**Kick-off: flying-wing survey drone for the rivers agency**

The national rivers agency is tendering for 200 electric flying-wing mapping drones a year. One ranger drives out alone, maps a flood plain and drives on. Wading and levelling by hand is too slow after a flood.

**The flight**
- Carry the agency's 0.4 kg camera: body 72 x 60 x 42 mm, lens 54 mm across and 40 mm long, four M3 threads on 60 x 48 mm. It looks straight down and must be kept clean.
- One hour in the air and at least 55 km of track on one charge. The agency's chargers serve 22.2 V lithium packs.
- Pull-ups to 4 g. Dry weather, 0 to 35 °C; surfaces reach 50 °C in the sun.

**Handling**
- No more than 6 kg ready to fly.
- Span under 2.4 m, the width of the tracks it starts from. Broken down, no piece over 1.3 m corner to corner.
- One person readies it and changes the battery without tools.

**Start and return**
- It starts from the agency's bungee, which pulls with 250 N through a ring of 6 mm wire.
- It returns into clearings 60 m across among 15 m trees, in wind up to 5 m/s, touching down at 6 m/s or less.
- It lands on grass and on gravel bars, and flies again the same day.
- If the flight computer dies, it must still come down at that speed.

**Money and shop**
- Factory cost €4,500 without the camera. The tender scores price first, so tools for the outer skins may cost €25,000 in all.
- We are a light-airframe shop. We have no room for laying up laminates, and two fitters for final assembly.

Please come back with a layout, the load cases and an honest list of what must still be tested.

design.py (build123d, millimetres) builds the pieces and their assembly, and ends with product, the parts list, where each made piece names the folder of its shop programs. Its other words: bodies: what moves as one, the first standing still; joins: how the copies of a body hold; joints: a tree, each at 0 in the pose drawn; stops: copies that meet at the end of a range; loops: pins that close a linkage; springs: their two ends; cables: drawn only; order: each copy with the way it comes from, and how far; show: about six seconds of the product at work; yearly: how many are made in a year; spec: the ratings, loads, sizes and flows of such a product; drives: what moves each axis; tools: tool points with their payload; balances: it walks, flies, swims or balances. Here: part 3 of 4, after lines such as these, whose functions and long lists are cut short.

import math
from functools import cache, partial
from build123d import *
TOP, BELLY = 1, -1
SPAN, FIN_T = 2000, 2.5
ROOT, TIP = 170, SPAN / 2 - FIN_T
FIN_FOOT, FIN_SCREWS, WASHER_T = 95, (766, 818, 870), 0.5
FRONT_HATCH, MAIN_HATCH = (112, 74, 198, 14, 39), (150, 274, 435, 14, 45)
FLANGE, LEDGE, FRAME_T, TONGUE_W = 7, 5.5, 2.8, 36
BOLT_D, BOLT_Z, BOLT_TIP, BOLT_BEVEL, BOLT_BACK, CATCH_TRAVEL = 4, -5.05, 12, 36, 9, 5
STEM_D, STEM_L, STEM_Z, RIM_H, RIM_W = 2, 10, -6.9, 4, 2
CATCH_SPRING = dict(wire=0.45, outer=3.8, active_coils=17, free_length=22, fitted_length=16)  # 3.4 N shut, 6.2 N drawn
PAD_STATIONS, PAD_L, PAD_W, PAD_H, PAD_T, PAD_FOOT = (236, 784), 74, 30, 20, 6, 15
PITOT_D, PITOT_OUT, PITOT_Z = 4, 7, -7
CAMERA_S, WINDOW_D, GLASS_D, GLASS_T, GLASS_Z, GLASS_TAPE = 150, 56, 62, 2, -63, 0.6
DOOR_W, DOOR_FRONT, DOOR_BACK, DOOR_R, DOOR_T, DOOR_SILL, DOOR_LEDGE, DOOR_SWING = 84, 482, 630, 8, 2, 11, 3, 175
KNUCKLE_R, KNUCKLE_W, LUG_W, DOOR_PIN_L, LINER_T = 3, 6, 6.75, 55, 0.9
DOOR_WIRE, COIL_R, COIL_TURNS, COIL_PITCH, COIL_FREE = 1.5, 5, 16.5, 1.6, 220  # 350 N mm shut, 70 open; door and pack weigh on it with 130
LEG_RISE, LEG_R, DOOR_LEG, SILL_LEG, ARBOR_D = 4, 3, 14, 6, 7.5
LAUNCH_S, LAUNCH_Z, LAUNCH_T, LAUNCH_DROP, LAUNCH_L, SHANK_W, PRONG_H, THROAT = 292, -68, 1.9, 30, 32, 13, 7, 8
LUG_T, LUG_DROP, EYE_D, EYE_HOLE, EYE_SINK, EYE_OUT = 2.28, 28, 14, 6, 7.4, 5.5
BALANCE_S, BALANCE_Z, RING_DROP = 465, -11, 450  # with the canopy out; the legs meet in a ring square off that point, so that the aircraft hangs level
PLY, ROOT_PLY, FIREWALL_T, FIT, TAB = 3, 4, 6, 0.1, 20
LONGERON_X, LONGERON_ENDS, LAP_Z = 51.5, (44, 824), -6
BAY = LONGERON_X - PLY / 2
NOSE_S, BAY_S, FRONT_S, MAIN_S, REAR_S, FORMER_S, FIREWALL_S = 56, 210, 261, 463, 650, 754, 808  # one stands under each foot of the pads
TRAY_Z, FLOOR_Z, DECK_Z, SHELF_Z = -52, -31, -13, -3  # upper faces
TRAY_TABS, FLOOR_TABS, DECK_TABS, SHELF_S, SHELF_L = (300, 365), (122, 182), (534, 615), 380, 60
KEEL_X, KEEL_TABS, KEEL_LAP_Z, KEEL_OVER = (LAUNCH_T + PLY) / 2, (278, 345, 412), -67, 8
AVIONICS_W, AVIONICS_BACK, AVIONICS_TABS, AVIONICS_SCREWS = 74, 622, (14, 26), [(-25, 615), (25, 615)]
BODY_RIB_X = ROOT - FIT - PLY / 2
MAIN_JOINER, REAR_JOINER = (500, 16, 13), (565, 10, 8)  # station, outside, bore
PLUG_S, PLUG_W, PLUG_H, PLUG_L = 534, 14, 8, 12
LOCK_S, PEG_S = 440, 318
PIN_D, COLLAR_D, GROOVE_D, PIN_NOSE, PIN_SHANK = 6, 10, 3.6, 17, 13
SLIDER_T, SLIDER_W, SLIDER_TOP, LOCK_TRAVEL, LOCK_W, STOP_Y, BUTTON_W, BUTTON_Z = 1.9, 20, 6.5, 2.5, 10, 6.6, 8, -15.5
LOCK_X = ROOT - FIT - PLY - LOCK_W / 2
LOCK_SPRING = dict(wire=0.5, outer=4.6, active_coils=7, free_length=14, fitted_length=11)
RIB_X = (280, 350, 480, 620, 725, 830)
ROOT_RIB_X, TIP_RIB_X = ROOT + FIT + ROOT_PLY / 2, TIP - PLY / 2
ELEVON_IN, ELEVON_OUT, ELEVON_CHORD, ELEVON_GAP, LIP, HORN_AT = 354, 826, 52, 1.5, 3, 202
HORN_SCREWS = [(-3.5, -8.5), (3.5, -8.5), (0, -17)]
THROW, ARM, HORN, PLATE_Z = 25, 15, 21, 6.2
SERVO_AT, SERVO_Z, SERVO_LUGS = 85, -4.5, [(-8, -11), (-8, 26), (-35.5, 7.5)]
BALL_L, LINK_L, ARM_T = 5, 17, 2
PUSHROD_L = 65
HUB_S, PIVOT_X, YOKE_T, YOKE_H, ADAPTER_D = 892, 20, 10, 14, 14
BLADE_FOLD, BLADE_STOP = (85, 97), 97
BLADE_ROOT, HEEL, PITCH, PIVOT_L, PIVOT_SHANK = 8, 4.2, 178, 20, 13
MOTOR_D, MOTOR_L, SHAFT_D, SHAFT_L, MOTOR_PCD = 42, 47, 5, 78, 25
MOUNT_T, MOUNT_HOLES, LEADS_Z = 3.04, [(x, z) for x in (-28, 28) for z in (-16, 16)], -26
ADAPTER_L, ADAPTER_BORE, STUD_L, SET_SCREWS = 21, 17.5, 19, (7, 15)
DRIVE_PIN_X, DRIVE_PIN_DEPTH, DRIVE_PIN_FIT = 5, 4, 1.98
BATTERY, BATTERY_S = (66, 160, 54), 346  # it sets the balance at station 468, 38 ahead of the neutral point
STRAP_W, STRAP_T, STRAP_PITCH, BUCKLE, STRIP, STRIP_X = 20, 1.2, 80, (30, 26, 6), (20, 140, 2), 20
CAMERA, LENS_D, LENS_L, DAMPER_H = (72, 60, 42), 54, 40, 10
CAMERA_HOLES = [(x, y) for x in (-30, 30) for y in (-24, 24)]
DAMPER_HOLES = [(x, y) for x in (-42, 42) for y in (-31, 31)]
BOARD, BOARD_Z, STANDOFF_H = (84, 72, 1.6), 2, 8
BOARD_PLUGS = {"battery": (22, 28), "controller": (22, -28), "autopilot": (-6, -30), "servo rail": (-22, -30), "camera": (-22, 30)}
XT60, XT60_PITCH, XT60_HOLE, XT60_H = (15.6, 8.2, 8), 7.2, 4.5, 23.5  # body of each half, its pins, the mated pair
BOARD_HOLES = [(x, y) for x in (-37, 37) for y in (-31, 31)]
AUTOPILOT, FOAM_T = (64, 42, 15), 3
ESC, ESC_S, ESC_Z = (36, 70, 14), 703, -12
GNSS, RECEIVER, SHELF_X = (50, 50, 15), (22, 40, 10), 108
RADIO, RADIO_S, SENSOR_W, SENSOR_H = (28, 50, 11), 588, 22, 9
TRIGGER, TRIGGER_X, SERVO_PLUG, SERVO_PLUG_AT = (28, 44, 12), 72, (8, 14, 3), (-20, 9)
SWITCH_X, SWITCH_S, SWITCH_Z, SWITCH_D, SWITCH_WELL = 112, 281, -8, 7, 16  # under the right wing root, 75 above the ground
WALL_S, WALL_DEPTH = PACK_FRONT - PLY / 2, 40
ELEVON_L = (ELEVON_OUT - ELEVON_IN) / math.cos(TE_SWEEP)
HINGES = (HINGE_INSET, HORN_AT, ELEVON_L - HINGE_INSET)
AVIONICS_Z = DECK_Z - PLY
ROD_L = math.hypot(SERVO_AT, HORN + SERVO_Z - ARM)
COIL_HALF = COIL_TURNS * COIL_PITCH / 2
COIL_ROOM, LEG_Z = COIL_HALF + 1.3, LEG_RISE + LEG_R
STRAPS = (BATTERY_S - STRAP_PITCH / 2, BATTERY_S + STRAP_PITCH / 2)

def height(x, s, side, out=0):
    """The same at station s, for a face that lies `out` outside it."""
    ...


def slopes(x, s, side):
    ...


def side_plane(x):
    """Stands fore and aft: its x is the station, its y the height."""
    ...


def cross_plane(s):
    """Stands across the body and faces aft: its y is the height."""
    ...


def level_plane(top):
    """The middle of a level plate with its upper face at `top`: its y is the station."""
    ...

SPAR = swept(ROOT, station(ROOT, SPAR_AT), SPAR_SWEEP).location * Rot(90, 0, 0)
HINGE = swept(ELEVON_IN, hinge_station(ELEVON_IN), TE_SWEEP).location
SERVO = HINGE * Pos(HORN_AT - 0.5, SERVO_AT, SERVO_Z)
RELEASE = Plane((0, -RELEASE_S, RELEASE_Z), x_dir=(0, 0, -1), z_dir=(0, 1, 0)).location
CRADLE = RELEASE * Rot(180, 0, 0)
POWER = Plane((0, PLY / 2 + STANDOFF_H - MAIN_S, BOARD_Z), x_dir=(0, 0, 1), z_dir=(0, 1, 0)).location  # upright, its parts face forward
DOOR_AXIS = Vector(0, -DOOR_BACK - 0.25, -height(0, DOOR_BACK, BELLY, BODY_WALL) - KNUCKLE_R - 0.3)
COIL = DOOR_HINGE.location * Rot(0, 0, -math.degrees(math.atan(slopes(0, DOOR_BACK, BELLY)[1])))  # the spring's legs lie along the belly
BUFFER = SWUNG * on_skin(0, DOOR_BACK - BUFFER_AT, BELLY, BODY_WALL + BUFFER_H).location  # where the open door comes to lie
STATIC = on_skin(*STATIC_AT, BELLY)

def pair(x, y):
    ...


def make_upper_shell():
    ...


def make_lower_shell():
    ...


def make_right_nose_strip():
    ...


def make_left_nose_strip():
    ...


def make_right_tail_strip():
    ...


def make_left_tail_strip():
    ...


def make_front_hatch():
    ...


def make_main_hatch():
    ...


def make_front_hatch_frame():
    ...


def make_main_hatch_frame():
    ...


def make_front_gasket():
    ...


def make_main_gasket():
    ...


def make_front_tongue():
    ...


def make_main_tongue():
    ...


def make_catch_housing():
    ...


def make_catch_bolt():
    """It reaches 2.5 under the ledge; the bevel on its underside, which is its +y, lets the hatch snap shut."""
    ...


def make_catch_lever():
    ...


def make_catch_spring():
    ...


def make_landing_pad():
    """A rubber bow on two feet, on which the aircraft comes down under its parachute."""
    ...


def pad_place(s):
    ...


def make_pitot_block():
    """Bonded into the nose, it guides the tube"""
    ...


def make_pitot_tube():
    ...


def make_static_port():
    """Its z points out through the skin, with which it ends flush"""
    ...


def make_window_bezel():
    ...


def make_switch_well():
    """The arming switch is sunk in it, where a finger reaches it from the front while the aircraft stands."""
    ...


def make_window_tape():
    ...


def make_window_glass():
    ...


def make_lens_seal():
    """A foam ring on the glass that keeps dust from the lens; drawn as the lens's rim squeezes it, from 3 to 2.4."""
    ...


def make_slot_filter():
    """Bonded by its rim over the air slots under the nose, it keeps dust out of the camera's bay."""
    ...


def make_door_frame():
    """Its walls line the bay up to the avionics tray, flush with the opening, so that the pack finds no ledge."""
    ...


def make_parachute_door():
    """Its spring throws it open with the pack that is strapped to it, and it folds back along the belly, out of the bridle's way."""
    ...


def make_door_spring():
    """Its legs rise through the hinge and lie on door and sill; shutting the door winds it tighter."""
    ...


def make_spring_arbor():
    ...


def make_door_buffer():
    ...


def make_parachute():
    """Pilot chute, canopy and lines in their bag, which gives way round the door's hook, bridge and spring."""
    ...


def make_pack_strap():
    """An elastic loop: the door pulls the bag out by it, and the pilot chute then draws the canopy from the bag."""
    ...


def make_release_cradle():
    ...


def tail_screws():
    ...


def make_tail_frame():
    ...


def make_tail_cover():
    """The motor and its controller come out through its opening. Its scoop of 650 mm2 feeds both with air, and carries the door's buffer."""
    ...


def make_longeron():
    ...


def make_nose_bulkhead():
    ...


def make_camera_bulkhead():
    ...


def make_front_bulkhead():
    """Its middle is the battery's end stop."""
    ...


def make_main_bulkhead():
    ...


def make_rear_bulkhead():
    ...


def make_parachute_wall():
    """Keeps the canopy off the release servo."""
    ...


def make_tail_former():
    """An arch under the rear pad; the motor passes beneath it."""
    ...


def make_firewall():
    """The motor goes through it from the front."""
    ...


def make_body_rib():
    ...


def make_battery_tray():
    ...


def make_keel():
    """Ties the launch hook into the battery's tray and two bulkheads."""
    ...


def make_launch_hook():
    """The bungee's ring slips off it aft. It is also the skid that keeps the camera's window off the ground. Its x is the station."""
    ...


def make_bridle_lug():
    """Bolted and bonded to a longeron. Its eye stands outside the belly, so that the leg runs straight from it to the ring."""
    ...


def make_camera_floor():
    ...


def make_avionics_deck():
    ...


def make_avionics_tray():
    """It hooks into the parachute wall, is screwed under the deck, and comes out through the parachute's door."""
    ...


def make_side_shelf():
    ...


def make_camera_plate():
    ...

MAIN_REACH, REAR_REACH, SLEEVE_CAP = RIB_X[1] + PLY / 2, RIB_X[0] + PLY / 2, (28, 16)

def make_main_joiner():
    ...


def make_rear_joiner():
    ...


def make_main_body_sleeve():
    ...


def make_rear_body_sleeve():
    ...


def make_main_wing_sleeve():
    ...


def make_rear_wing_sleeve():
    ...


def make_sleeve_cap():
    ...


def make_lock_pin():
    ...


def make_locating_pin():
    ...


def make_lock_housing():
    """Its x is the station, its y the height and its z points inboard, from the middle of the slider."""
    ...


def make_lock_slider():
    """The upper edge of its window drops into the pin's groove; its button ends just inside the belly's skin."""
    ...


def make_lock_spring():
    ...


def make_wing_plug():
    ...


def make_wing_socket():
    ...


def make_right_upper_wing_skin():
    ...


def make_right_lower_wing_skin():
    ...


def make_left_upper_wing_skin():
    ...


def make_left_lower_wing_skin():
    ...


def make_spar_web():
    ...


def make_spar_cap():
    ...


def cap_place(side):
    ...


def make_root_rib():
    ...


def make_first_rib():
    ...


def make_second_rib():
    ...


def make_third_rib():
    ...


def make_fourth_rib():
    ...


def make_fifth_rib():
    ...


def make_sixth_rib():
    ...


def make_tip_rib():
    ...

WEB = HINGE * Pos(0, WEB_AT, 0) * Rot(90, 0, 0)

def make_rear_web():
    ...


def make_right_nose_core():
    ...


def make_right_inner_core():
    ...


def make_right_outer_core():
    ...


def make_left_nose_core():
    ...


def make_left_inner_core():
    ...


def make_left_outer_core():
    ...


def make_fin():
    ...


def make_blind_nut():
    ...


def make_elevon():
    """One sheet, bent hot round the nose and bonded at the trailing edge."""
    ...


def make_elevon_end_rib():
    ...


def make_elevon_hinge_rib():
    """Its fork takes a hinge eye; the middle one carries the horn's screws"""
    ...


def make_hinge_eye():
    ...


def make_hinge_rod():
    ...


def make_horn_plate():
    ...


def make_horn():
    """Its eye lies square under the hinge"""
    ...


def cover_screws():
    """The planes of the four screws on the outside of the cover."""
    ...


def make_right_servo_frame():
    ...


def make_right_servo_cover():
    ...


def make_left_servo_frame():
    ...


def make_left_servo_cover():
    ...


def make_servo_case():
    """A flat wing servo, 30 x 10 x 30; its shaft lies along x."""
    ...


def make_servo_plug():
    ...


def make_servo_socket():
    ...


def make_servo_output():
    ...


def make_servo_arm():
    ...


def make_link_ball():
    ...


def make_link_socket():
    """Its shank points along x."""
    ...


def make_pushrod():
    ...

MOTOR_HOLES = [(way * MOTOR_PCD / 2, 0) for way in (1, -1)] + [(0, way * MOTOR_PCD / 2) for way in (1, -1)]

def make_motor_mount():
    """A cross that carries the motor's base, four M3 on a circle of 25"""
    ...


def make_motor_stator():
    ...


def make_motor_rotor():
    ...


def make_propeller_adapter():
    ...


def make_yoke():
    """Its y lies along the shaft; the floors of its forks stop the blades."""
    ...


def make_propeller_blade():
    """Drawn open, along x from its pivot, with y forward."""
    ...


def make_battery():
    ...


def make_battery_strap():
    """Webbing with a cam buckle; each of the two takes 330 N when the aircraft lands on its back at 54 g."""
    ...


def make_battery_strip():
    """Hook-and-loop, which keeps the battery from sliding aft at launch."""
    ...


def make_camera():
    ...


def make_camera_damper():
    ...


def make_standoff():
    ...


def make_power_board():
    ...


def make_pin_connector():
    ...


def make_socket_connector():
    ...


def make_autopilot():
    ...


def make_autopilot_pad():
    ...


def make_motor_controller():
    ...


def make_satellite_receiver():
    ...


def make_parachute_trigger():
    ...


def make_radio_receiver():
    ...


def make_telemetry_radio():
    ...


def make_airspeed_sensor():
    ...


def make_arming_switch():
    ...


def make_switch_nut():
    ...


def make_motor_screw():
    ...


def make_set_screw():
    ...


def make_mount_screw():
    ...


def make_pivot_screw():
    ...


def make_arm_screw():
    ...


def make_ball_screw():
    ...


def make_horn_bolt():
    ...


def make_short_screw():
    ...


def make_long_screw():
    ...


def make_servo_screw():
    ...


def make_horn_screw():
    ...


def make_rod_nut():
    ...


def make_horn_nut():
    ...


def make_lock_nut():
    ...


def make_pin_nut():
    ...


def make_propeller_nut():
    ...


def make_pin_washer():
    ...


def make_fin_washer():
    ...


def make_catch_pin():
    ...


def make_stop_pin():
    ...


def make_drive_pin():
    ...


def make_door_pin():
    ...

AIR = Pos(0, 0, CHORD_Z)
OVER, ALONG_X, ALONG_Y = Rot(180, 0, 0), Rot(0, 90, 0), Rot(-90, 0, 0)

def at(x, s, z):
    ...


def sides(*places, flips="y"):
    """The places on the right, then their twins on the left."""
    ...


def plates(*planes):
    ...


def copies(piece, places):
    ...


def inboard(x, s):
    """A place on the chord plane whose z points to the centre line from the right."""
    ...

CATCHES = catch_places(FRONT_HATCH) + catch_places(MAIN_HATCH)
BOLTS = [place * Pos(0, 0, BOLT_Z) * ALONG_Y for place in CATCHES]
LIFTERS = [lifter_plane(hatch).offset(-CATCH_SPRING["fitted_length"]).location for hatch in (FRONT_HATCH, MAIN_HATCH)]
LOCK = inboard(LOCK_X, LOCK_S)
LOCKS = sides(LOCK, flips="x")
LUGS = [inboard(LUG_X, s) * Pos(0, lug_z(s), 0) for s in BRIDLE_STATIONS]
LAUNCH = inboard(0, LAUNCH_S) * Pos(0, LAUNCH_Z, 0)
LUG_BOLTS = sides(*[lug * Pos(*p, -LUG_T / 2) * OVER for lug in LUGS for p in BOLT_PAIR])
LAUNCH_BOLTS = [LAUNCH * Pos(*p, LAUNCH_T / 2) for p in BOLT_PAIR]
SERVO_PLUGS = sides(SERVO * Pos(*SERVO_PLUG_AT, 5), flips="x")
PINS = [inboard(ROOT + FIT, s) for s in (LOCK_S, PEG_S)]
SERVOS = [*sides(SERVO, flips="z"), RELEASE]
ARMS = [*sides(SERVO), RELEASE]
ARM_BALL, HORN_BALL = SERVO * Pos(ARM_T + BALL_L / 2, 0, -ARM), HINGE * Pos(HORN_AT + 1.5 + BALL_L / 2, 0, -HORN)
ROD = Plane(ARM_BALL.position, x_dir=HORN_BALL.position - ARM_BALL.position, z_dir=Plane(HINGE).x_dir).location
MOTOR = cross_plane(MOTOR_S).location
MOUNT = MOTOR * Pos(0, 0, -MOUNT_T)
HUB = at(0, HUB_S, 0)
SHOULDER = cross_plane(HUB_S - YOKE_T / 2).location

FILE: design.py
PIVOTS = [HUB * Rot(0, turn, 0) * Pos(PIVOT_X, 0, 0) for turn in (0, 180)]  # the screws point opposite ways, for balance
PLATE_TOP = FLOOR_Z + DAMPER_H + PLY
DAMPERS = [at(x, CAMERA_S + y, FLOOR_Z) for x, y in DAMPER_HOLES]
STANDOFFS = [POWER * Pos(x, y, -STANDOFF_H) for x, y in BOARD_HOLES]
SWITCH = at(SWITCH_X, SWITCH_S, SWITCH_Z) * OVER
XT60_PLACES = [POWER * Pos(*BOARD_PLUGS["battery"], BOARD[2]), POWER * Pos(*BOARD_PLUGS["controller"]) * OVER]  # the second on the board's back
XT60_LEAD = Pos(0, 0, XT60_H) * OVER
FIN_PLACES = [inboard(TIP, s) for s in FIN_SCREWS]
BLIND_NUTS = [*sides(*[p * Pos(0, 0, PLY) * OVER for p in FIN_PLACES]), *[MOTOR * Pos(*p, FIREWALL_T) * OVER for p in MOUNT_HOLES],
              *[at(*p, DECK_Z) * OVER for p in AVIONICS_SCREWS],
              *[p * Pos(0, 0, -LUG_T - PLY) for p in LUG_BOLTS], *[p * Pos(0, 0, -LAUNCH_T - PLY) for p in LAUNCH_BOLTS]]

if __name__ == "__main__":
    assembly = Compound(children=[
        AIR * make_lower_shell(),  # Lower shell-1
        AIR * make_upper_shell(),  # Upper shell-1
        AIR * make_right_nose_strip(),  # Right nose strip-1
        AIR * make_left_nose_strip(),  # Left nose strip-1
        AIR * make_right_tail_strip(),  # Right tail strip-1
        AIR * make_left_tail_strip(),  # Left tail strip-1
        AIR * make_front_hatch(),  # Front hatch-1
        AIR * make_main_hatch(),  # Main hatch-1
        AIR * make_front_hatch_frame(),  # Front hatch frame-1
        AIR * make_main_hatch_frame(),  # Main hatch frame-1
        AIR * make_front_gasket(),  # Front gasket-1
        AIR * make_main_gasket(),  # Main gasket-1
        AIR * make_front_tongue(),  # Front tongue-1
        AIR * make_main_tongue(),  # Main tongue-1
        *copies(make_catch_housing(), CATCHES),  # Catch housing
        *copies(make_catch_bolt(), BOLTS),  # Catch bolt
        *copies(make_catch_pin(), [p * Pos(0, 0, STEM_Z) for p in CATCHES]),  # Catch pin
        *copies(make_catch_lever(), CATCHES),  # Catch lever
        *copies(make_catch_spring(), [p * Pos(0, 0, BOLT_BACK) for p in BOLTS]),  # Catch spring
        *copies(make_catch_spring(), LIFTERS),  # Hatch spring
        *copies(make_landing_pad(), map(pad_place, PAD_STATIONS)),  # Landing pad
        AIR * cross_plane(0).location * Pos(0, PITOT_Z, 0) * make_pitot_tube(),  # Pitot tube-1
        AIR * make_pitot_block(),  # Pitot block-1
        AIR * STATIC.location * make_static_port(),  # Static port-1
        AIR * make_switch_well(),  # Switch well-1
        AIR * make_window_bezel(),  # Window bezel-1
        AIR * at(0, CAMERA_S, GLASS_Z) * make_window_tape(),  # Window tape-1
        AIR * at(0, CAMERA_S, GLASS_Z + GLASS_TAPE) * make_window_glass(),  # Window glass-1
        AIR * at(0, CAMERA_S, GLASS_Z + GLASS_TAPE + GLASS_T) * make_lens_seal(),  # Lens seal-1
        AIR * make_slot_filter(),  # Slot filter-1
        AIR * make_door_frame(),  # Door frame-1
        AIR * make_parachute_door(),  # Parachute door-1
        AIR * COIL * Pos(0, 0, -DOOR_PIN_L / 2) * make_door_pin(),  # Door pin-1
        AIR * COIL * make_door_spring(),  # Door spring-1
        AIR * COIL * Pos(0, 0, 0.3 - COIL_ROOM) * make_spring_arbor(),  # Spring arbor-1
        AIR * BUFFER * make_door_buffer(),  # Door buffer-1
        AIR * make_parachute(),  # Parachute-1
        AIR * make_pack_strap(),  # Pack strap-1
        *copies(make_bridle_lug(), sides(*LUGS, flips="z")),  # Bridle lug
        *copies(make_short_screw(), LUG_BOLTS),  # Lug screw
        AIR * side_plane(KEEL_X).location * make_keel(),  # Keel-1
        AIR * LAUNCH * make_launch_hook(),  # Launch hook-1
        *copies(make_short_screw(), LAUNCH_BOLTS),  # Hook screw
        AIR * CRADLE * make_release_cradle(),  # Release cradle-1
        AIR * make_tail_frame(),  # Tail frame-1
        AIR * make_tail_cover(),  # Tail cover-1
        *copies(make_servo_screw(), [plane.location for plane in tail_screws()]),  # Tail screw
        *copies(make_longeron(), plates(side_plane(LONGERON_X))),  # Longeron
        AIR * cross_plane(NOSE_S).location * make_nose_bulkhead(),  # Nose bulkhead-1
        AIR * cross_plane(BAY_S).location * make_camera_bulkhead(),  # Camera bulkhead-1
        AIR * cross_plane(FRONT_S).location * make_front_bulkhead(),  # Front bulkhead-1
        AIR * cross_plane(MAIN_S).location * make_main_bulkhead(),  # Main bulkhead-1
        AIR * cross_plane(REAR_S).location * make_rear_bulkhead(),  # Rear bulkhead-1
        AIR * cross_plane(WALL_S).location * make_parachute_wall(),  # Parachute wall-1
        AIR * cross_plane(FORMER_S).location * make_tail_former(),  # Tail former-1
        AIR * cross_plane(FIREWALL_S).location * make_firewall(),  # Firewall-1
        AIR * level_plane(TRAY_Z).location * make_battery_tray(),  # Battery tray-1
        AIR * level_plane(FLOOR_Z).location * make_camera_floor(),  # Camera floor-1
        AIR * level_plane(DECK_Z).location * make_avionics_deck(),  # Avionics deck-1
        AIR * level_plane(AVIONICS_Z).location * make_avionics_tray(),  # Avionics tray-1
        *copies(make_long_screw(), [at(*p, AVIONICS_Z - PLY) * OVER for p in AVIONICS_SCREWS]),  # Tray screw
        *copies(make_side_shelf(), plates(level_plane(SHELF_Z))),  # Side shelf
        *copies(make_body_rib(), plates(side_plane(BODY_RIB_X))),  # Body rib
        AIR * inboard(ROOT - FIT, MAIN_JOINER[0]) * make_main_body_sleeve(),  # Main body sleeve-1
        AIR * inboard(ROOT - FIT, REAR_JOINER[0]) * make_rear_body_sleeve(),  # Rear body sleeve-1
        AIR * inboard(MAIN_REACH - 0.5, MAIN_JOINER[0]) * make_main_joiner(),  # Main joiner-1
        AIR * inboard(REAR_REACH - 0.5, REAR_JOINER[0]) * make_rear_joiner(),  # Rear joiner-1
        *copies(make_lock_housing(), LOCKS),  # Lock housing
        *copies(make_lock_slider(), LOCKS),  # Lock slider
        *copies(make_lock_spring(), sides(at(LOCK_X, LOCK_S, SLIDER_TOP))),  # Lock spring
        *copies(make_stop_pin(), [p * Pos(STOP_Y, 0, -LOCK_W / 2) for p in LOCKS]),  # Stop pin
        *copies(make_wing_socket(), sides(inboard(ROOT, PLUG_S), flips="x")),  # Wing socket
        *copies(make_wing_plug(), sides(inboard(ROOT, PLUG_S), flips="x")),  # Wing plug
        *copies(make_lock_pin(), sides(PINS[0])),  # Lock pin
        *copies(make_locating_pin(), sides(PINS[1])),  # Locating pin
        *copies(make_pin_washer(), sides(*[p * OVER * Pos(0, 0, ROOT_PLY) for p in PINS])),  # Pin washer
        *copies(make_pin_nut(), sides(*[p * OVER * Pos(0, 0, ROOT_PLY + 1) for p in PINS])),  # Pin nut
        AIR * make_right_upper_wing_skin(),  # Right upper wing skin-1
        AIR * make_right_lower_wing_skin(),  # Right lower wing skin-1
        AIR * make_left_upper_wing_skin(),  # Left upper wing skin-1
        AIR * make_left_lower_wing_skin(),  # Left lower wing skin-1
        AIR * make_right_nose_core(),  # Right nose core-1
        AIR * make_right_inner_core(),  # Right inner core-1
        AIR * make_right_outer_core(),  # Right outer core-1
        AIR * make_left_nose_core(),  # Left nose core-1
        AIR * make_left_inner_core(),  # Left inner core-1
        AIR * make_left_outer_core(),  # Left outer core-1
        *copies(make_spar_web(), sides(SPAR, flips="z")),  # Spar web
        *copies(make_spar_cap(), sides(cap_place(TOP), cap_place(BELLY))),  # Spar cap
        *copies(make_root_rib(), plates(side_plane(ROOT_RIB_X))),  # Root rib
        *copies(make_first_rib(), plates(side_plane(RIB_X[0]))),  # First rib
        *copies(make_second_rib(), plates(side_plane(RIB_X[1]))),  # Second rib
        *copies(make_third_rib(), plates(side_plane(RIB_X[2]))),  # Third rib
        *copies(make_fourth_rib(), plates(side_plane(RIB_X[3]))),  # Fourth rib
        *copies(make_fifth_rib(), plates(side_plane(RIB_X[4]))),  # Fifth rib
        *copies(make_sixth_rib(), plates(side_plane(RIB_X[5]))),  # Sixth rib
        *copies(make_tip_rib(), plates(side_plane(TIP_RIB_X))),  # Tip rib
        *copies(make_rear_web(), sides(WEB, flips="z")),  # Rear web
        *copies(make_main_wing_sleeve(), sides(inboard(MAIN_REACH, MAIN_JOINER[0]))),  # Main wing sleeve

        *copies(make_rear_wing_sleeve(), sides(inboard(REAR_REACH, REAR_JOINER[0]))),  # Rear wing sleeve
        *copies(make_sleeve_cap(), sides(inboard(MAIN_REACH + PLY / 2, MAIN_JOINER[0]), inboard(REAR_REACH + PLY / 2, REAR_JOINER[0]))),  # Sleeve cap
        *copies(make_fin(), plates(side_plane(TIP + FIN_T / 2))),  # Fin
        *copies(make_blind_nut(), BLIND_NUTS),  # Blind nut
        *copies(make_fin_washer(), sides(*[p * OVER * Pos(0, 0, FIN_T) for p in FIN_PLACES])),  # Fin washer
        *copies(make_long_screw(), sides(*[p * OVER * Pos(0, 0, FIN_T + WASHER_T) for p in FIN_PLACES])),  # Fin screw
        *copies(make_elevon(), sides(HINGE, flips="z")),  # Elevon
        *copies(make_elevon_end_rib(), sides(*[HINGE * Pos(x, 0, 0) for x in (1.8, ELEVON_L - 1.8)], flips="z")),  # Elevon end rib
        *copies(make_elevon_hinge_rib(), sides(*[HINGE * Pos(x, 0, 0) for x in HINGES], flips="x")),  # Elevon hinge rib
        *copies(make_hinge_eye(), sides(*[HINGE * Pos(x, 0, 0) for x in HINGES], flips="x")),  # Hinge eye
        *copies(make_hinge_rod(), sides(HINGE * Pos(1, 0, 0) * ALONG_X)),  # Hinge rod
        *copies(make_horn(), sides(HINGE * Pos(HORN_AT, 0, 0), flips="x")),  # Horn
        *copies(make_horn_plate(), sides(HINGE * Pos(HORN_AT, 0, 0), flips="x")),  # Horn plate
        *copies(make_horn_screw(), sides(*[HINGE * Pos(HORN_AT + x, y, PLATE_Z) for x, y in HORN_SCREWS])),  # Horn screw
        AIR * make_right_servo_frame(),  # Right servo frame-1
        AIR * make_left_servo_frame(),  # Left servo frame-1
        AIR * make_right_servo_cover(),  # Right servo cover-1
        AIR * make_left_servo_cover(),  # Left servo cover-1
        *copies(make_servo_screw(), sides(*[plane.location for plane in cover_screws()])),  # Cover screw
        *copies(make_servo_case(), SERVOS),  # Servo case
        *copies(make_servo_output(), SERVOS),  # Servo output
        *copies(make_servo_plug(), SERVO_PLUGS),  # Servo plug
        *copies(make_servo_socket(), SERVO_PLUGS),  # Servo socket
        *copies(make_servo_arm(), ARMS),  # Servo arm
        *copies(make_arm_screw(), [p * Pos(ARM_T, 0, 0) * ALONG_X for p in ARMS]),  # Arm screw
        *copies(make_servo_screw(), sides(*[SERVO * Pos(x, y, 1) for x, y in SERVO_LUGS]) + [CRADLE * Pos(x, -y, 1) for x, y in SERVO_LUGS]),  # Servo screw
        *copies(make_link_ball(), sides(ROD, ROD * Pos(ROD_L, 0, 0))),  # Link ball
        *copies(make_link_socket(), sides(ROD, ROD * Pos(ROD_L, 0, 0) * Rot(0, 0, 180))),  # Link socket
        *copies(make_pushrod(), sides(ROD * Pos((ROD_L + PUSHROD_L) / 2, 0, 0) * ALONG_X)),  # Pushrod
        *copies(make_rod_nut(), sides(*[ROD * Pos(x, 0, 0) * ALONG_X for x in (LINK_L, ROD_L - LINK_L - 1.6)])),  # Rod nut
        *copies(make_ball_screw(), sides(ROD * Pos(0, 0, BALL_L / 2))),  # Link screw
        *copies(make_horn_bolt(), sides(ROD * Pos(ROD_L, 0, BALL_L / 2))),  # Horn bolt
        *copies(make_horn_nut(), sides(ROD * Pos(ROD_L, 0, -BALL_L / 2 - 3) * OVER)),  # Horn nut
        AIR * MOUNT * make_motor_mount(),  # Motor mount-1
        AIR * MOTOR * make_motor_stator(),  # Motor stator-1
        AIR * MOTOR * make_motor_rotor(),  # Motor rotor-1
        *copies(make_motor_screw(), [MOUNT * Pos(*p) * OVER for p in MOTOR_HOLES]),  # Motor screw
        *copies(make_mount_screw(), [MOUNT * Pos(*p) * OVER for p in MOUNT_HOLES]),  # Mount screw
        AIR * SHOULDER * make_propeller_adapter(),  # Propeller adapter-1
        *copies(make_set_screw(), [SHOULDER * Pos(0, SHAFT_D / 2 + 4.5, -s) * ALONG_Y for s in SET_SCREWS]),  # Set screw
        AIR * SHOULDER * Pos(DRIVE_PIN_X, 0, -DRIVE_PIN_DEPTH) * make_drive_pin(),  # Drive pin-1
        AIR * HUB * make_yoke(),  # Yoke-1
        AIR * SHOULDER * Pos(0, 0, YOKE_T) * make_propeller_nut(),  # Propeller nut-1
        *copies(make_propeller_blade(), [p * Rot(0, 0, -fold) for p, fold in zip(PIVOTS, BLADE_FOLD)]),  # Propeller blade
        *copies(make_pivot_screw(), [p * Pos(0, 0, YOKE_H / 2) for p in PIVOTS]),  # Pivot screw
        *copies(make_lock_nut(), [p * Pos(0, 0, -YOKE_H / 2) * OVER for p in PIVOTS]),  # Pivot nut
        *copies(make_battery_strip(), [at(*p, TRAY_Z + STRIP[2] / 2) for p in pair(STRIP_X, BATTERY_S)]),  # Battery strip
        AIR * at(0, BATTERY_S, TRAY_Z + STRIP[2]) * make_battery(),  # Battery-1
        *copies(make_battery_strap(), [at(0, s, TRAY_Z) for s in STRAPS]),  # Battery strap
        AIR * cross_plane(FRONT_S + PLY / 2 + FOAM_T / 2).location * Pos(0, TRAY_Z + STRIP[2] + BATTERY[2] / 2, 0) * make_autopilot_pad(),  # Battery pad-1
        AIR * at(0, CAMERA_S, PLATE_TOP - PLY / 2) * make_camera_plate(),  # Camera plate-1
        AIR * at(0, CAMERA_S, PLATE_TOP) * make_camera(),  # Camera-1
        *copies(make_long_screw(), [at(x, CAMERA_S + y, PLATE_TOP - PLY) * OVER for x, y in CAMERA_HOLES]),  # Camera screw
        *copies(make_camera_damper(), DAMPERS),  # Camera damper
        *copies(make_standoff(), STANDOFFS),  # Standoff
        *copies(make_short_screw(), [p * Pos(0, 0, -PLY) * OVER for p in DAMPERS]),  # Floor screw
        *copies(make_short_screw(), [p * Pos(0, 0, -PLY) * OVER for p in STANDOFFS]),  # Standoff screw
        *copies(make_short_screw(), [p * Pos(0, 0, DAMPER_H + PLY) for p in DAMPERS]),  # Damper screw
        *copies(make_short_screw(), [p * Pos(0, 0, STANDOFF_H + BOARD[2]) for p in STANDOFFS]),  # Board screw
        AIR * POWER * make_power_board(),  # Power board-1
        *copies(make_pin_connector(), [XT60_PLACES[0], XT60_PLACES[1] * XT60_LEAD]),  # Pin connector
        *copies(make_socket_connector(), [XT60_PLACES[0] * XT60_LEAD, XT60_PLACES[1]]),  # Socket connector
        AIR * at(0, PLUG_S, AVIONICS_Z + FOAM_T / 2) * make_autopilot_pad(),  # Autopilot pad-1
        AIR * at(0, PLUG_S, AVIONICS_Z + FOAM_T) * make_autopilot(),  # Autopilot-1
        AIR * at(-BAY, ESC_S, ESC_Z) * ALONG_X * make_motor_controller(),  # Motor controller-1
        AIR * at(-SHELF_X, SHELF_S, SHELF_Z) * make_satellite_receiver(),  # Satellite receiver-1
        AIR * at(SHELF_X, SHELF_S, SHELF_Z) * make_radio_receiver(),  # Radio receiver-1
        AIR * at(TRIGGER_X, SHELF_S, SHELF_Z) * make_parachute_trigger(),  # Parachute trigger-1
        AIR * at(0, RADIO_S, AVIONICS_Z) * Rot(0, 0, -90) * make_telemetry_radio(),  # Telemetry radio-1
        AIR * cross_plane(NOSE_S + PLY / 2).location * Pos(0, PITOT_Z, 0) * make_airspeed_sensor(),  # Airspeed sensor-1
        AIR * SWITCH * make_arming_switch(),  # Arming switch-1
        AIR * SWITCH * make_switch_nut(),  # Switch nut-1
    ])


# ================================================================ The product

LIFT_X = 540  # the panel's mean chord
HANDS = {"right": 1, "left": -1}
WHITE, NYLON, BLACK, WOOD, BRIGHT = "#f1eeee plastic", "#e4e2e0 plastic", "black plastic", "plywood", "aluminium"


def made(material, finish, *names):
    return {name: {"folder": name.lower().replace(" ", "_"), "material": material, "finish": finish} for name in names}


def unit(name, material, finish, grams, **more):
    return {"bought": name, "material": material, "finish": finish, "grams": grams, **more}


def tapped(d, start, end):
    return {"male": False, "d": d, "pitch": {2: 0.4, 3: 0.5}[d], "from": list(start), "to": list(end)}


def stud(d, start, end):
    return {"male": True, "d": d, "pitch": {3: 0.5, 5: 0.8, 6: 1}[d], "from": [0, 0, start], "to": [0, 0, end]}


def each(name, count, first=1):
    return [f"{name}-{first + k}" for k in range(count)]


def of(hand, name, count=1):
    """The copies of a piece in one panel."""
    return each(name, count, 1 if hand == "right" else count + 1)


def spot(place, hand="right"):
    p = (AIR * place).position
    return [HANDS[hand] * p.X, p.Y, p.Z]


def way(vector, hand="right", turning=False):
    """A direction on one side; an axis of turning keeps its sense in the mirror."""
    x, y, z = vector
    return [x, -y, -z] if turning and hand == "left" else [HANDS[hand] * x, y, z]


UP, DOWN, FORE, AFT, RIGHT, LEFT = [0, 0, 1], [0, 0, -1], [0, 1, 0], [0, -1, 0], [1, 0, 0], [-1, 0, 0]
HINGE_WAY = Plane(HINGE).x_dir
SERVO_THROW = round(math.degrees(math.asin(HORN / ARM * math.sin(math.radians(THROW)))) + 1)
SERVO_NAME = "digital wing servo 30 x 10 x 35, 6 V, 0.75 N m, steel gears 300:1, potentiometer encoder, suppressed motor"
MOTOR_NAME = "brushless outrunner motor 4250, 600 rpm/V, 22.2 V, 900 W, sensorless"
RIBS = ["First rib", "Second rib", "Third rib", "Fourth rib", "Fifth rib", "Sixth rib"]
BULKHEAD_NAMES = ["Nose bulkhead", "Camera bulkhead", "Front bulkhead", "Main bulkhead", "Rear bulkhead", "Tail former", "Firewall"]
TRAYS = ["Battery tray", "Camera floor", "Avionics deck", "Parachute wall"]
SEAM_STRIPS = [f"{side} {end} strip" for end in ("nose", "tail") for side in ("Right", "Left")]
CORES = ["nose", "inner", "outer"]
RING = Vector(0, -BALANCE_S, BALANCE_Z - RING_DROP)
EYES = [(lug * Pos(0, -LUG_DROP, 0)).position for lug in LUGS]
FRONT_LEG, REAR_LEG = (round((eye - RING).length) for eye in EYES)
FIN_NUTS, FIREWALL_NUTS, DECK_NUTS, LUG_NUTS, KEEL_NUTS = (each("Blind nut", count, first) for count, first in ((6, 1), (4, 7), (2, 11), (8, 13), (2, 21)))
HATCHES = {"Front": (FRONT_HATCH, (1, 2)), "Main": (MAIN_HATCH, (3, 4))}

pieces = {
    **made("ASA", WHITE, "Lower shell", "Upper shell", "Front hatch", "Main hatch", "Right upper wing skin", "Right lower wing skin",
           "Left upper wing skin", "Left lower wing skin", "Elevon"),
    **made("plywood", "#9c0a10 paint", "Fin"),
    **made("PA12", NYLON, "Front hatch frame", "Main hatch frame", "Front tongue", "Main tongue", "Catch housing", "Pitot block", "Window bezel", "Release cradle",
           "Lock housing", "Elevon end rib", "Elevon hinge rib", "Hinge eye", "Horn", "Right servo frame", "Left servo frame", "Tail frame",
           *SEAM_STRIPS, "Switch well", "Spring arbor"),
    **made("PA12", "#f1eeee paint", "Door frame", "Parachute door", "Right servo cover", "Left servo cover", "Tail cover"),
    **made("PA12", "#cfcdcc plastic", "Horn plate"),
    **made("PA12", BLACK, "Catch lever"),
    **made("plywood", WOOD, "Longeron", *BULKHEAD_NAMES, *TRAYS, "Side shelf", "Body rib", "Camera plate", "Spar web", "Root rib", *RIBS, "Tip rib",
           "Rear web", "Sleeve cap", "Avionics tray", "Keel"),
    **made("rubber EPDM", "#38202a plastic", "Landing pad"),
    **made("foam", "dark grey plastic", "Autopilot pad"),
    **made("foam", "#e6dcc0 plastic", *(f"{side} {name} core" for side in ("Right", "Left") for name in CORES)),  # rigid polyurethane board, 150 kg/m3
    **made("stainless steel 303", "stainless steel", "Catch bolt"),
    **made("stainless steel 304", "stainless steel", "Lock slider", "Catch spring", "Lock spring", "Launch hook"),
    **made("stainless spring steel 301", "stainless steel", "Door spring"),
    **made("aluminium 6061-T6", BRIGHT, "Pitot tube", "Motor mount", "Yoke", "Bridle lug"),
    **made("aluminium 7075-T6", BRIGHT, "Lock pin", "Locating pin", "Propeller adapter"),
    **made("FR4", "green plastic", "Power board"),
    "Front gasket": unit("open-cell polyurethane foam sealing tape 3 x 2, 3 kPa at 30%, self-adhesive", "foam", "dark grey plastic", 0.2),
    "Main gasket": unit("open-cell polyurethane foam sealing tape 3 x 2, 3 kPa at 30%, self-adhesive, long", "foam", "dark grey plastic", 0.3),
    "Static port": unit("flush static port, 1 mm hole, 3.5 nipple", "aluminium 6061-T6", BRIGHT, 0.4),
    "Door buffer": {"bought": "FOOT 10x3", "finish": "black rubber"},
    "Pack strap": unit("elastic webbing 20 wide, sewn into a loop", "fabric", BLACK, 3),
    "Window tape": unit("ring of double-sided acrylic foam tape 62 x 55 x 0.6", "foam", "dark grey plastic", 0.3),
    "Window glass": unit("optical glass window 62 x 2", "glass", "clear", 15),
    "Lens seal": unit("ring of open-cell polyurethane foam 54 x 48 x 3, 3 kPa at 30%, self-adhesive", "foam", "dark grey plastic", 0.1),
    "Slot filter": unit("polyester filter fleece 43 x 40 x 3 for fine dust, self-adhesive rim", "fabric", BLACK, 0.4),
    "Parachute": unit(f"annular parachute 1.5 m across, light ripstop nylon, with pilot chute, bag and a bridle of two front legs of {FRONT_LEG} and two rear legs of {REAR_LEG}",
                      "fabric", "#e8641b plastic", 160),  # 4.9 m/s
    "Main joiner": unit("carbon fibre tube 16 x 13", "carbon fibre", BLACK, 74),
    "Rear joiner": unit("carbon fibre tube 10 x 8", "carbon fibre", BLACK, 25),
    "Main body sleeve": unit("glass fibre tube 18 x 16.1, 340 long", "glass fibre", "#c9cfa4 plastic", 31),
    "Rear body sleeve": unit("glass fibre tube 12 x 10.1, 340 long", "glass fibre", "#c9cfa4 plastic", 20),
    "Main wing sleeve": unit("glass fibre tube 18 x 16.1, 181 long", "glass fibre", "#c9cfa4 plastic", 17),
    "Rear wing sleeve": unit("glass fibre tube 12 x 10.1, 111 long", "glass fibre", "#c9cfa4 plastic", 7),
    "Spar cap": unit("pultruded carbon fibre strip 8 x 1", "carbon fibre", BLACK, 11),
    "Hinge rod": unit("pultruded carbon fibre rod 2", "carbon fibre", BLACK, 2.4),
    "Wing socket": unit("keyed connector socket, 3 poles at 2.54, 5 A", "PA6", BLACK, 1.5),
    "Wing plug": unit("keyed connector plug, 3 poles at 2.54, 5 A", "PA6", BLACK, 1.5),
    "Servo plug": unit("keyed servo connector pair, 3 poles at 2.54, 3 A", "PA6", BLACK, 0.5),
    "Servo socket": unit("keyed servo connector pair, 3 poles at 2.54, 3 A", "PA6", BLACK, 0.5),
    "Blind nut": unit("blind nut M3", "stainless steel 304", "stainless steel", 0.6, threads=[tapped(3, (0, 0, -1), (0, 0, PLY - 0.3))]),
    "Servo case": unit(SERVO_NAME, "aluminium 6061-T6", "#2c2f36 paint", 26),
    "Servo output": unit(SERVO_NAME, "stainless steel 304", "stainless steel", 2, threads=[tapped(2, (0.8, 0, 0), (-6, 0, 0))]),
    "Servo arm": unit("aluminium servo arm 15 mm, 25-tooth spline", "aluminium 6061-T6", "#1f8fc4 paint", 0.9,
                      threads=[tapped(2, (ARM_T, 0, -ARM), (0, 0, -ARM))]),
    "Link ball": unit("ball link M2", "stainless steel 304", "stainless steel", 0.3),
    "Link socket": unit("ball link M2", "PA6", BLACK, 0.4, threads=[tapped(2, (LINK_L, 0, 0), (7, 0, 0))]),
    "Motor stator": unit(MOTOR_NAME, "aluminium 6061-T6", "#25272b paint", 120, threads=[tapped(3, (*p, 0), (*p, 6.5)) for p in MOTOR_HOLES]),
    "Motor rotor": unit(MOTOR_NAME, "stainless steel 420", "#3a3d44 paint", 90),
    "Propeller blade": unit("folding propeller blade 11 x 7, carbon-filled nylon, root 8 with a 3 pivot", "PA6-GF30", BLACK, 6),
    "Battery": unit("lithium polymer battery 6S 22.2 V 10 Ah with protection, 50 A fuse, thermistor and XT60 lead", "PVC", "#24467c plastic", 1255),
    "Battery strip": unit("hook-and-loop tape 20 x 140, self-adhesive, both halves", "fabric", BLACK, 2),
    "Battery strap": unit("polyester webbing strap 20 x 350 with cam buckle, 900 N", "fabric", BLACK, 12),
    "Camera": unit("mapping camera 24 MP with 35 mm lens, 5 V 4 W", "aluminium 6061-T6", "#1d1d20 paint", 390,
                   threads=[tapped(3, (*p, 0), (*p, 7)) for p in CAMERA_HOLES]),
    "Camera damper": unit("rubber bobbin mount 10 x 10, M3 both ends", "rubber EPDM", "black rubber", 2,
                          threads=[tapped(3, (0, 0, 0), (0, 0, 4.5)), tapped(3, (0, 0, DAMPER_H), (0, 0, DAMPER_H - 4.5))]),
    "Standoff": unit("aluminium hexagon spacer M3 x 8", "aluminium 6061-T6", BRIGHT, 0.4, threads=[tapped(3, (0, 0, 0), (0, 0, STANDOFF_H))]),
    "Pin connector": unit("XT60 connector pair, gold-plated brass in nylon, 60 A", "PA6", "#f0c419 plastic", 3.5),
    "Socket connector": unit("XT60 connector pair, gold-plated brass in nylon, 60 A", "PA6", "#f0c419 plastic", 3.5),
    "Autopilot": unit("flight controller with two inertial units and barometer, 5 V 2.5 W", "PC", "#2b2d31 plastic", 45),
    "Motor controller": unit("brushless motor controller 6S 80 A with brake", "aluminium 6061-T6", "#b3261e paint", 80),
    "Satellite receiver": unit("RTK satellite receiver with antenna and compass, 5 V 1 W", "PC", BLACK, 48),
    "Parachute trigger": unit("parachute trigger with its own back-up cell, protection and thermistor, servo output 6 V 3 A", "PC", "#e8641b plastic", 22),
    "Radio receiver": unit("radio control receiver 2.4 GHz, 5 V 0.5 W", "PC", BLACK, 11),
    "Telemetry radio": unit("telemetry radio 900 MHz, 5 V 2 W", "PC", "#50545c plastic", 24),
    "Airspeed sensor": unit("differential pressure sensor, 5 V", "PC", BLACK, 6),
    "Arming switch": unit("arming push button with lamp, M7 bush, 5 V", "PA6", "#c0281e plastic", 3,
                          threads=[{"male": True, "d": SWITCH_D, "pitch": 0.75, "from": [0, 0, 3], "to": [0, 0, -PLY]}]),
    "Switch nut": unit("panel nut M7 x 0.75", "brass C360", "nickel", 0.7,
                       threads=[{"male": False, "d": SWITCH_D, "pitch": 0.75, "from": [0, 0, 0], "to": [0, 0, 2]}]),
    # A blade pulls with 570 N, which is 380 MPa in the plain shank; that runs through the blade and into both cheeks.
    "Pivot screw": unit(f"blade bolt M3 x {PIVOT_L} with a plain shank of {PIVOT_SHANK}, socket head, class 12.9", "alloy steel 42CrMo4", "zinc steel", 1.5,
                        threads=[stud(3, -PIVOT_L, -PIVOT_SHANK)]),
    # Every screw that runs in a metal thread and has no lock nut is set with a medium thread lock that spares plastics.
    **{name: {"bought": size, "finish": "stainless steel"} for size, names in {
        "ISO7380 M3x6": ["Floor screw", "Damper screw", "Standoff screw", "Board screw", "Lug screw", "Hook screw"],
        "ISO7380 M3x8": ["Fin screw", "Camera screw", "Tray screw"],
        "ISO10642 M3x8": ["Motor screw"], "ISO4762 M3x10": ["Mount screw"], "ISO4026 M3x5": ["Set screw"],
        "ISO4762 M2x6": ["Arm screw"], "ISO4762 M2x8": ["Link screw"], "ISO4762 M2x12": ["Horn bolt"], f"ROD M2x{PUSHROD_L}": ["Pushrod"],
        "TAPPING 2.2x6.5": ["Cover screw", "Tail screw", "Servo screw"], "TAPPING 2.2x16": ["Horn screw"],
        "ISO4032 M2": ["Rod nut"], "ISO10511 M2": ["Horn nut"], "ISO10511 M3": ["Pivot nut"], "ISO7040 M5": ["Pin nut"], "ISO7040 M6": ["Propeller nut"],
        "ISO7089 M5": ["Pin washer"], "ISO7089 M3": ["Fin washer"],
        "ISO2338 2x10": ["Catch pin", "Stop pin"], "ISO2338 2x8": ["Drive pin"], f"ISO2338 2x{DOOR_PIN_L}": ["Door pin"]}.items() for name in names},
}
pieces["Hatch spring"], pieces["Battery pad"] = dict(pieces["Catch spring"]), dict(pieces["Autopilot pad"])
pieces["Lock pin"]["threads"] = pieces["Locating pin"]["threads"] = [stud(5, -PIN_SHANK, -2.5)]
pieces["Propeller adapter"]["threads"] = [stud(6, STUD_L, YOKE_T - 1), *(tapped(3, (0, ADAPTER_D / 2, -s), (0, SHAFT_D / 2, -s)) for s in SET_SCREWS)]

bodies = {
    "airframe": ["Lower shell-1"],  # the hatches and the panels count with it, though they come off once their catches and locks are pushed
    "propeller": ["Motor rotor-1", "Propeller adapter-1", *each("Set screw", 2), "Drive pin-1", "Yoke-1", "Propeller nut-1", *each("Pivot screw", 2), *each("Pivot nut", 2)],
    "release arm": ["Servo output-3", "Servo arm-3", "Arm screw-3"],
    "door": ["Parachute door-1", "Parachute-1", "Pack strap-1"],
    **{f"catch {k}": [f"Catch bolt-{k}", f"Catch pin-{k}", f"Catch lever-{k}"] for k in range(1, 5)},
}
joins = [[a, b, "glue"] for a, b in [
    ("Pitot block-1", "Lower shell-1"), ("Pitot tube-1", "Pitot block-1"), ("Window bezel-1", "Lower shell-1"), ("Door frame-1", "Lower shell-1"),
    ("Tail frame-1", "Lower shell-1"), ("Upper shell-1", "Lower shell-1"), ("Static port-1", "Lower shell-1"), ("Switch well-1", "Lower shell-1"),
    *((f"{strip}-1", half) for strip in SEAM_STRIPS for half in ("Lower shell-1", "Upper shell-1")),
    *(("Keel-1", copy) for copy in ["Battery tray-1", "Front bulkhead-1", "Main bulkhead-1", "Lower shell-1", *KEEL_NUTS]),
    ("Battery pad-1", "Front bulkhead-1"), ("Door buffer-1", "Tail cover-1"),
    ("Window tape-1", "Window bezel-1"), ("Window glass-1", "Window tape-1"), ("Lens seal-1", "Window glass-1"), ("Slot filter-1", "Lower shell-1"),
    *((pad, "Upper shell-1") for pad in each("Landing pad", 2)),
    *((f"{name}-1", longeron) for name in BULKHEAD_NAMES + TRAYS for longeron in each("Longeron", 2)),
    *((copy, half) for copy in [f"{name}-1" for name in BULKHEAD_NAMES] + each("Longeron", 2) + each("Body rib", 2) for half in ("Lower shell-1", "Upper shell-1")
      if (copy, half) != ("Tail former-1", "Lower shell-1")),
    *((nut, "Firewall-1") for nut in FIREWALL_NUTS), *((nut, "Avionics deck-1") for nut in DECK_NUTS),
    *((f"{name} body sleeve-1", copy) for name in ("Main", "Rear") for copy in each("Longeron", 2) + each("Body rib", 2)),
    ("Release cradle-1", "Main bulkhead-1"), *((strip, "Battery tray-1") for strip in each("Battery strip", 2)),
    # These sit on double-sided tape, and peel off for service
    ("Autopilot pad-1", "Avionics tray-1"), ("Autopilot-1", "Autopilot pad-1"), ("Telemetry radio-1", "Avionics tray-1"), ("Motor controller-1", "Longeron-2"),
    ("Satellite receiver-1", "Side shelf-2"), ("Radio receiver-1", "Side shelf-1"), ("Airspeed sensor-1", "Nose bulkhead-1"),
    ("Parachute trigger-1", "Side shelf-1"), *zip(each("Servo plug", 2), each("Servo case", 2))]]
joins += [[copy, "Power board-1", "solder"] for copy in ("Pin connector-1", "Socket connector-2")]
joins += [["Pack strap-1", held, "tie"] for held in ("Parachute-1", "Parachute door-1")]
joins += [["Door pin-1", "Door frame-1", "glue"], ["Drive pin-1", "Propeller adapter-1", "press"]]
joins += [[strap, held, "tie"] for strap in each("Battery strap", 2) for held in ("Battery-1", "Battery tray-1")]  # closed by their buckles
joints = [
    {"name": "propeller", "type": "hinge", "on": "airframe", "moves": "propeller", "at": spot(HUB), "axis": FORE},
    {"name": "parachute release", "type": "hinge", "on": "airframe", "moves": "release arm", "at": spot(RELEASE), "axis": UP, "range": [0, 75]},
    {"name": "parachute door", "type": "hinge", "on": "airframe", "moves": "door", "at": spot(Pos(DOOR_AXIS)), "axis": LEFT, "range": [0, DOOR_SWING],
     "after": {"parachute release": 75}, "holds_by": ["Parachute door-1", "Servo arm-3"], "lifted": True},
]
stops = [{"joint": "parachute door", "at": angle, "between": ["Parachute door-1", stop]} for angle, stop in ((0, "Door frame-1"), (DOOR_SWING, "Door buffer-1"))]
drives = [
    {"joint": "propeller", "by": ["Motor stator-1", "Motor rotor-1"], "rated": 0.55, "peak": 0.75, "speed": 72000},
    {"joint": "parachute release", "by": ["Servo case-3", "Servo output-3"], "rated": 0.25, "peak": 0.75, "speed": 430},
]
loops = []
springs = [{"copy": "Door spring-1", "from": ["door", spot(COIL * Pos(-COIL_R - LEG_R - DOOR_LEG, LEG_Z, -COIL_HALF))],
            "to": ["airframe", spot(COIL * Pos(COIL_R + LEG_R + SILL_LEG, LEG_Z, COIL_HALF))]}]

for n, (name, (hatch, numbers)) in enumerate(HATCHES.items(), 1):
    joins.append([f"Hatch spring-{n}", f"{name} hatch frame-1", "glue"])
    joins += [[f"{name} hatch frame-1", "Upper shell-1", "glue"], [f"{name} gasket-1", f"{name} hatch frame-1", "glue"], [f"{name} tongue-1", f"{name} hatch-1", "glue"]]
    for k in numbers:
        bolt = BOLTS[k - 1]
        joins += [[f"Catch housing-{k}", f"{name} hatch-1", "glue"], [f"Catch pin-{k}", f"Catch bolt-{k}", "glue"], [f"Catch lever-{k}", f"Catch pin-{k}", "glue"]]
        joints.append({"name": f"catch {k}", "type": "slide", "on": "airframe", "moves": f"catch {k}", "at": spot(bolt), "axis": list(Plane(bolt).z_dir),
                       "range": [0, CATCH_TRAVEL]})
        stops += [{"joint": f"catch {k}", "at": end, "between": [f"Catch pin-{k}", f"Catch housing-{k}"]} for end in (0, CATCH_TRAVEL)]
        springs.append({"copy": f"Catch spring-{k}", "from": [f"catch {k}", spot(bolt * Pos(0, 0, BOLT_BACK))],
                        "to": ["airframe", spot(bolt * Pos(0, 0, BOLT_BACK + CATCH_SPRING["fitted_length"]))]})

for n, hand in enumerate(HANDS, 1):
    axis, side = way(HINGE_WAY, hand, True), hand.title()
    skins = [f"{side} upper wing skin-1", f"{side} lower wing skin-1"]
    ribs = [f"{name}-{n}" for name in ["Root rib", *RIBS, "Tip rib"]]
    nose, inner, outer = cores = [f"{side} {name} core-1" for name in CORES]
    elevon_ribs = of(hand, "Elevon end rib", 2) + of(hand, "Elevon hinge rib", 3)
    bodies |= {
        f"{hand} servo arm": [f"Servo output-{n}", f"Servo arm-{n}", f"Arm screw-{n}", f"Link screw-{n}", f"Link ball-{2 * n - 1}"],
        f"{hand} pushrod": [f"Pushrod-{n}", *of(hand, "Link socket", 2), *of(hand, "Rod nut", 2)],
        f"{hand} elevon": [f"Elevon-{n}", *elevon_ribs, f"Hinge rod-{n}", f"Horn-{n}", f"Horn plate-{n}", *of(hand, "Horn screw", 3),
                           f"Horn bolt-{n}", f"Horn nut-{n}", f"Link ball-{2 * n}"],
        f"{hand} blade": [f"Propeller blade-{n}"],
        f"{hand} lock": [f"Lock slider-{n}"],
    }
    joins += [[a, b, "glue"] for a, b in [
        (f"Side shelf-{n}", f"Longeron-{n}"), (f"Side shelf-{n}", f"Body rib-{n}"), (f"Body rib-{n}", "Main bulkhead-1"),
        (f"Lock housing-{n}", f"Body rib-{n}"), (f"Stop pin-{n}", f"Lock housing-{n}"), (f"Wing socket-{n}", f"Body rib-{n}"), (f"Wing plug-{n}", ribs[0]),
        *((copy, f"Longeron-{n}") for copy in of(hand, "Bridle lug", 2) + LUG_NUTS[4 * n - 4:4 * n]),
        *((copy, f"Spar web-{n}") for copy in [*ribs[:3], ribs[-1], *cores]), *((copy, skin) for copy in [*ribs, *cores, f"Rear web-{n}"] for skin in skins),
        *((copy, outer) for copy in [*ribs[3:-1], f"Rear web-{n}"]), (ribs[0], nose), (ribs[0], inner),
        *((cap, f"Spar web-{n}") for cap in of(hand, "Spar cap", 2)), *zip(of(hand, "Spar cap", 2), skins),
        *((f"Rear web-{n}", copy) for copy in ribs[3:6] + of(hand, "Hinge eye", 3)),
        *((f"Main wing sleeve-{n}", rib) for rib in ribs[:3]), *((f"Rear wing sleeve-{n}", rib) for rib in ribs[:2]),
        *zip(of(hand, "Sleeve cap", 2), (ribs[2], ribs[1])), *((nut, ribs[-1]) for nut in of(hand, "Blind nut", 3)),
        skins, (f"{side} servo frame-1", skins[1]), *((rib, f"Elevon-{n}") for rib in elevon_ribs), (f"Hinge rod-{n}", elevon_ribs[1])]]
    fold = BLADE_FOLD[n - 1]
    joints += [
        {"name": f"{hand} elevon servo", "type": "hinge", "on": "airframe", "moves": f"{hand} servo arm", "at": spot(SERVO, hand), "axis": axis,
         "range": [-SERVO_THROW, SERVO_THROW]},
        # The pushrod's ends are ball links
        {"name": f"{hand} pushrod", "type": "hinge", "on": f"{hand} servo arm", "moves": f"{hand} pushrod", "at": spot(ARM_BALL, hand), "axis": axis},
        {"name": f"{hand} elevon", "type": "hinge", "on": "airframe", "moves": f"{hand} elevon", "at": spot(HINGE * Pos(HORN_AT, 0, 0), hand), "axis": axis},
        {"name": f"{hand} blade", "type": "hinge", "on": "propeller", "moves": f"{hand} blade", "at": spot(PIVOTS[0], hand), "axis": way(UP, hand, True),
         "range": [fold - BLADE_STOP, fold], "holds_by": "load"},
        {"name": f"{hand} wing lock", "type": "slide", "on": "airframe", "moves": f"{hand} lock", "at": spot(LOCK, hand), "axis": UP, "range": [0, LOCK_TRAVEL]},
    ]
    loops.append({"between": [f"{hand} pushrod", f"{hand} elevon"], "at": spot(HORN_BALL, hand), "axis": axis})
    stops += [{"joint": f"{hand} blade", "at": angle, "between": [f"Propeller blade-{n}", "Yoke-1"]} for angle in (fold - BLADE_STOP, fold)]
    stops += [{"joint": f"{hand} wing lock", "at": end, "between": [f"Lock slider-{n}", f"Stop pin-{n}"]} for end in (0, LOCK_TRAVEL)]
    springs.append({"copy": f"Lock spring-{n}", "from": [f"{hand} lock", spot(at(LOCK_X, LOCK_S, SLIDER_TOP), hand)],
                    "to": ["airframe", spot(at(LOCK_X, LOCK_S, SLIDER_TOP + LOCK_SPRING["fitted_length"]), hand)]})
    drives.append({"joint": f"{hand} elevon servo", "by": [f"Servo case-{n}", f"Servo output-{n}"], "rated": 0.25, "peak": 0.75, "speed": 430})


def put(names, side=None, travel=60, **more):
    names = [names] if isinstance(names, str) else list(names)
    return {"put": names, **({"from": list(side), "travel": travel} if side else {}), **more}


def servo_steps(n, along):
    return [put([f"Servo case-{n}", f"Servo output-{n}"]), put(f"Servo arm-{n}", along, 10), put(f"Arm screw-{n}", along, 15)]


def panel_steps(n, hand):
    """Sleeves, pins and plug are bonded in a jig that stands for the body, and the hinge eyes with the elevon hung on them.

    The skins' adhesive cures at 35 C, so that they are taut on any cooler day."""
    side, along = hand.title(), way(HINGE_WAY, hand)
    outward, inward, back = way(RIGHT, hand), way(LEFT, hand), way(-Plane(HINGE).y_dir, hand)
    against, rod = [-v for v in along], way(Plane(ROD).x_dir, hand)
    balls, sockets, nuts = (of(hand, name, 2) for name in ("Link ball", "Link socket", "Rod nut"))
    ends, forks, caps = of(hand, "Elevon end rib", 2), of(hand, "Elevon hinge rib", 3), of(hand, "Spar cap", 2)
    return [
        {"group": f"{hand} root rib", "steps": [
            put(f"Root rib-{n}"), put([f"Lock pin-{n}", f"Locating pin-{n}"], inward, 20), put(of(hand, "Pin washer", 2), outward, 15),
            put(of(hand, "Pin nut", 2), outward, 15), put(f"Wing plug-{n}", outward, 25)]},
        {"group": f"{hand} tip rib", "steps": [put(f"Tip rib-{n}"), put(of(hand, "Blind nut", 3), inward, 6)]},
        {"group": f"{hand} wing frame", "steps": [
            put(f"Spar web-{n}"), put([f"{name}-{n}" for name in RIBS[:2]], UP), put(caps[1], DOWN, 30), put(of(hand, "Sleeve cap", 2), UP, 40),
            put([f"{side} {name} core-1" for name in CORES], UP), put(caps[0], UP, 30), put([f"{name}-{n}" for name in RIBS[2:]], UP),
            put(f"Rear web-{n}", AFT, 120), put(f"@{hand} root rib", inward, 30), put(f"@{hand} tip rib", outward, 20),
            put([f"Main wing sleeve-{n}", f"Rear wing sleeve-{n}"], inward, 200)]},
        {"group": f"{hand} elevon", "steps": [
            put(f"Elevon-{n}"), put(forks[1], against, 260), put(forks[0], against, 80), put(forks[2], along, 80), put(ends[0], against, 30), put(ends[1], along, 30),
            put(f"Horn-{n}", DOWN, 20), put(f"Horn plate-{n}", UP, 20), put(of(hand, "Horn screw", 3), UP, 25),
            put(of(hand, "Hinge eye", 3), [-v for v in back], 20), put(f"Hinge rod-{n}", along, 520)]},
        {"group": f"{hand} servo", "steps": servo_steps(n, along)},
        {"group": f"{hand} servo cover", "steps": [put(f"{side} servo cover-1"), put(f"@{hand} servo", UP, 40), put(of(hand, "Servo screw", 3), UP, 20),
                                                   put([f"Servo plug-{n}", f"Servo socket-{n}"], UP, 20)]},
        {"group": f"{hand} front link", "steps": [put([balls[0], sockets[0]])]},
        {"group": f"{hand} rear link", "steps": [put([balls[1], sockets[1]])]},
        {"group": f"{hand} pushrod", "steps": [
            put(f"Pushrod-{n}"), put(nuts[0], [-v for v in rod], 15), put(nuts[1], rod, 15),
            put(f"@{hand} front link", [-v for v in rod], 15), put(f"@{hand} rear link", rod, 15)]},
        {"group": f"{hand} panel", "steps": [
            put(f"{side} lower wing skin-1"), put(f"{side} servo frame-1", UP), put(f"@{hand} wing frame", UP), put(f"{side} upper wing skin-1", UP),
            put(f"@{hand} elevon", path=[[(PLY + 0.2) * v for v in back], [0, -100, 0]]), put(f"@{hand} servo cover", DOWN, 40),
            *[put(name, way(plane.z_dir, hand), 20) for name, plane in zip(of(hand, "Cover screw", 4), cover_screws())],
            put(f"@{hand} pushrod", DOWN, 30), put([f"Link screw-{n}", f"Horn bolt-{n}"], along, 20), put(f"Horn nut-{n}", against, 10),
            put(f"Fin-{n}", outward, 20), put(of(hand, "Fin washer", 3), outward, 20), put(of(hand, "Fin screw", 3), outward, 20)]},
    ]


def catch_steps(k):
    aft = -Plane(BOLTS[k - 1]).z_dir
    return {"group": f"catch {k}", "steps": [put(f"Catch housing-{k}"), put(f"Catch spring-{k}", aft, 45), put(f"Catch bolt-{k}", aft, 30)]}


def hatch_steps(name, hatch, numbers):
    """Tongue first, then down at the back; the catches are bonded on in place, so that their bolts bear under the ledge."""
    heel = hatch[1] + LEDGE
    steps = [put(f"@{name.lower()} hatch", turn={"at": spot(at(0, heel, height(0, heel, TOP) - FRAME_T)), "axis": LEFT, "angle": 6},
                 path=[[0, -6, 6 * slopes(0, heel, TOP)[1] + 0.6], [0, 0, 40]])]
    for k in numbers:
        up = Plane(CATCHES[k - 1]).z_dir
        steps += [put(f"@catch {k}", -up, 20), put(f"Catch pin-{k}", up, 15), put(f"Catch lever-{k}", up, 15)]
    return steps


order = [
    {"group": "camera floor", "steps": [put("Camera floor-1"), put(each("Camera damper", 4), UP, 20), put(each("Floor screw", 4), DOWN, 20)]},
    {"group": "deck", "steps": [put("Avionics deck-1"), put(DECK_NUTS, UP, 10)]},
    {"group": "keel", "steps": [put("Keel-1"), put(KEEL_NUTS, RIGHT, 10), put("Launch hook-1", LEFT, 10), put(each("Hook screw", 2), LEFT, 15), put("Battery tray-1", UP, 10)]},
    *[{"group": f"{hand} longeron", "steps": [put(f"Longeron-{n}"), put(LUG_NUTS[4 * n - 4:4 * n], way(LEFT, hand), 10), put(of(hand, "Bridle lug", 2), way(RIGHT, hand), 10),
                                             put(of(hand, "Lug screw", 4), way(RIGHT, hand), 15)]} for n, hand in enumerate(HANDS, 1)],
    {"group": "avionics", "steps": [put("Avionics tray-1"), put("Autopilot pad-1", UP, 20), put(["Autopilot-1", "Telemetry radio-1"], UP, 20)]},
    *[{"group": f"{hand} lock", "steps": [put(f"Lock housing-{n}"), put(f"Lock spring-{n}", DOWN, 35), put(f"Lock slider-{n}", DOWN, 30),
                                         put(f"Stop pin-{n}", way(LEFT, hand), 15)]} for n, hand in enumerate(HANDS, 1)],
    {"group": "power board", "steps": [put("Power board-1"), *[put([f"Pin connector-{k}", f"Socket connector-{k}"], side, 20) for k, side in ((1, FORE), (2, AFT))],
                                       put(each("Standoff", 4), AFT, 20), put(each("Board screw", 4), FORE, 20)]},
    {"group": "release servo", "steps": servo_steps(3, DOWN)},
    {"group": "release", "steps": [put("Release cradle-1"), put("@release servo", AFT, 20), put(each("Servo screw", 3, 7), AFT, 20)]},
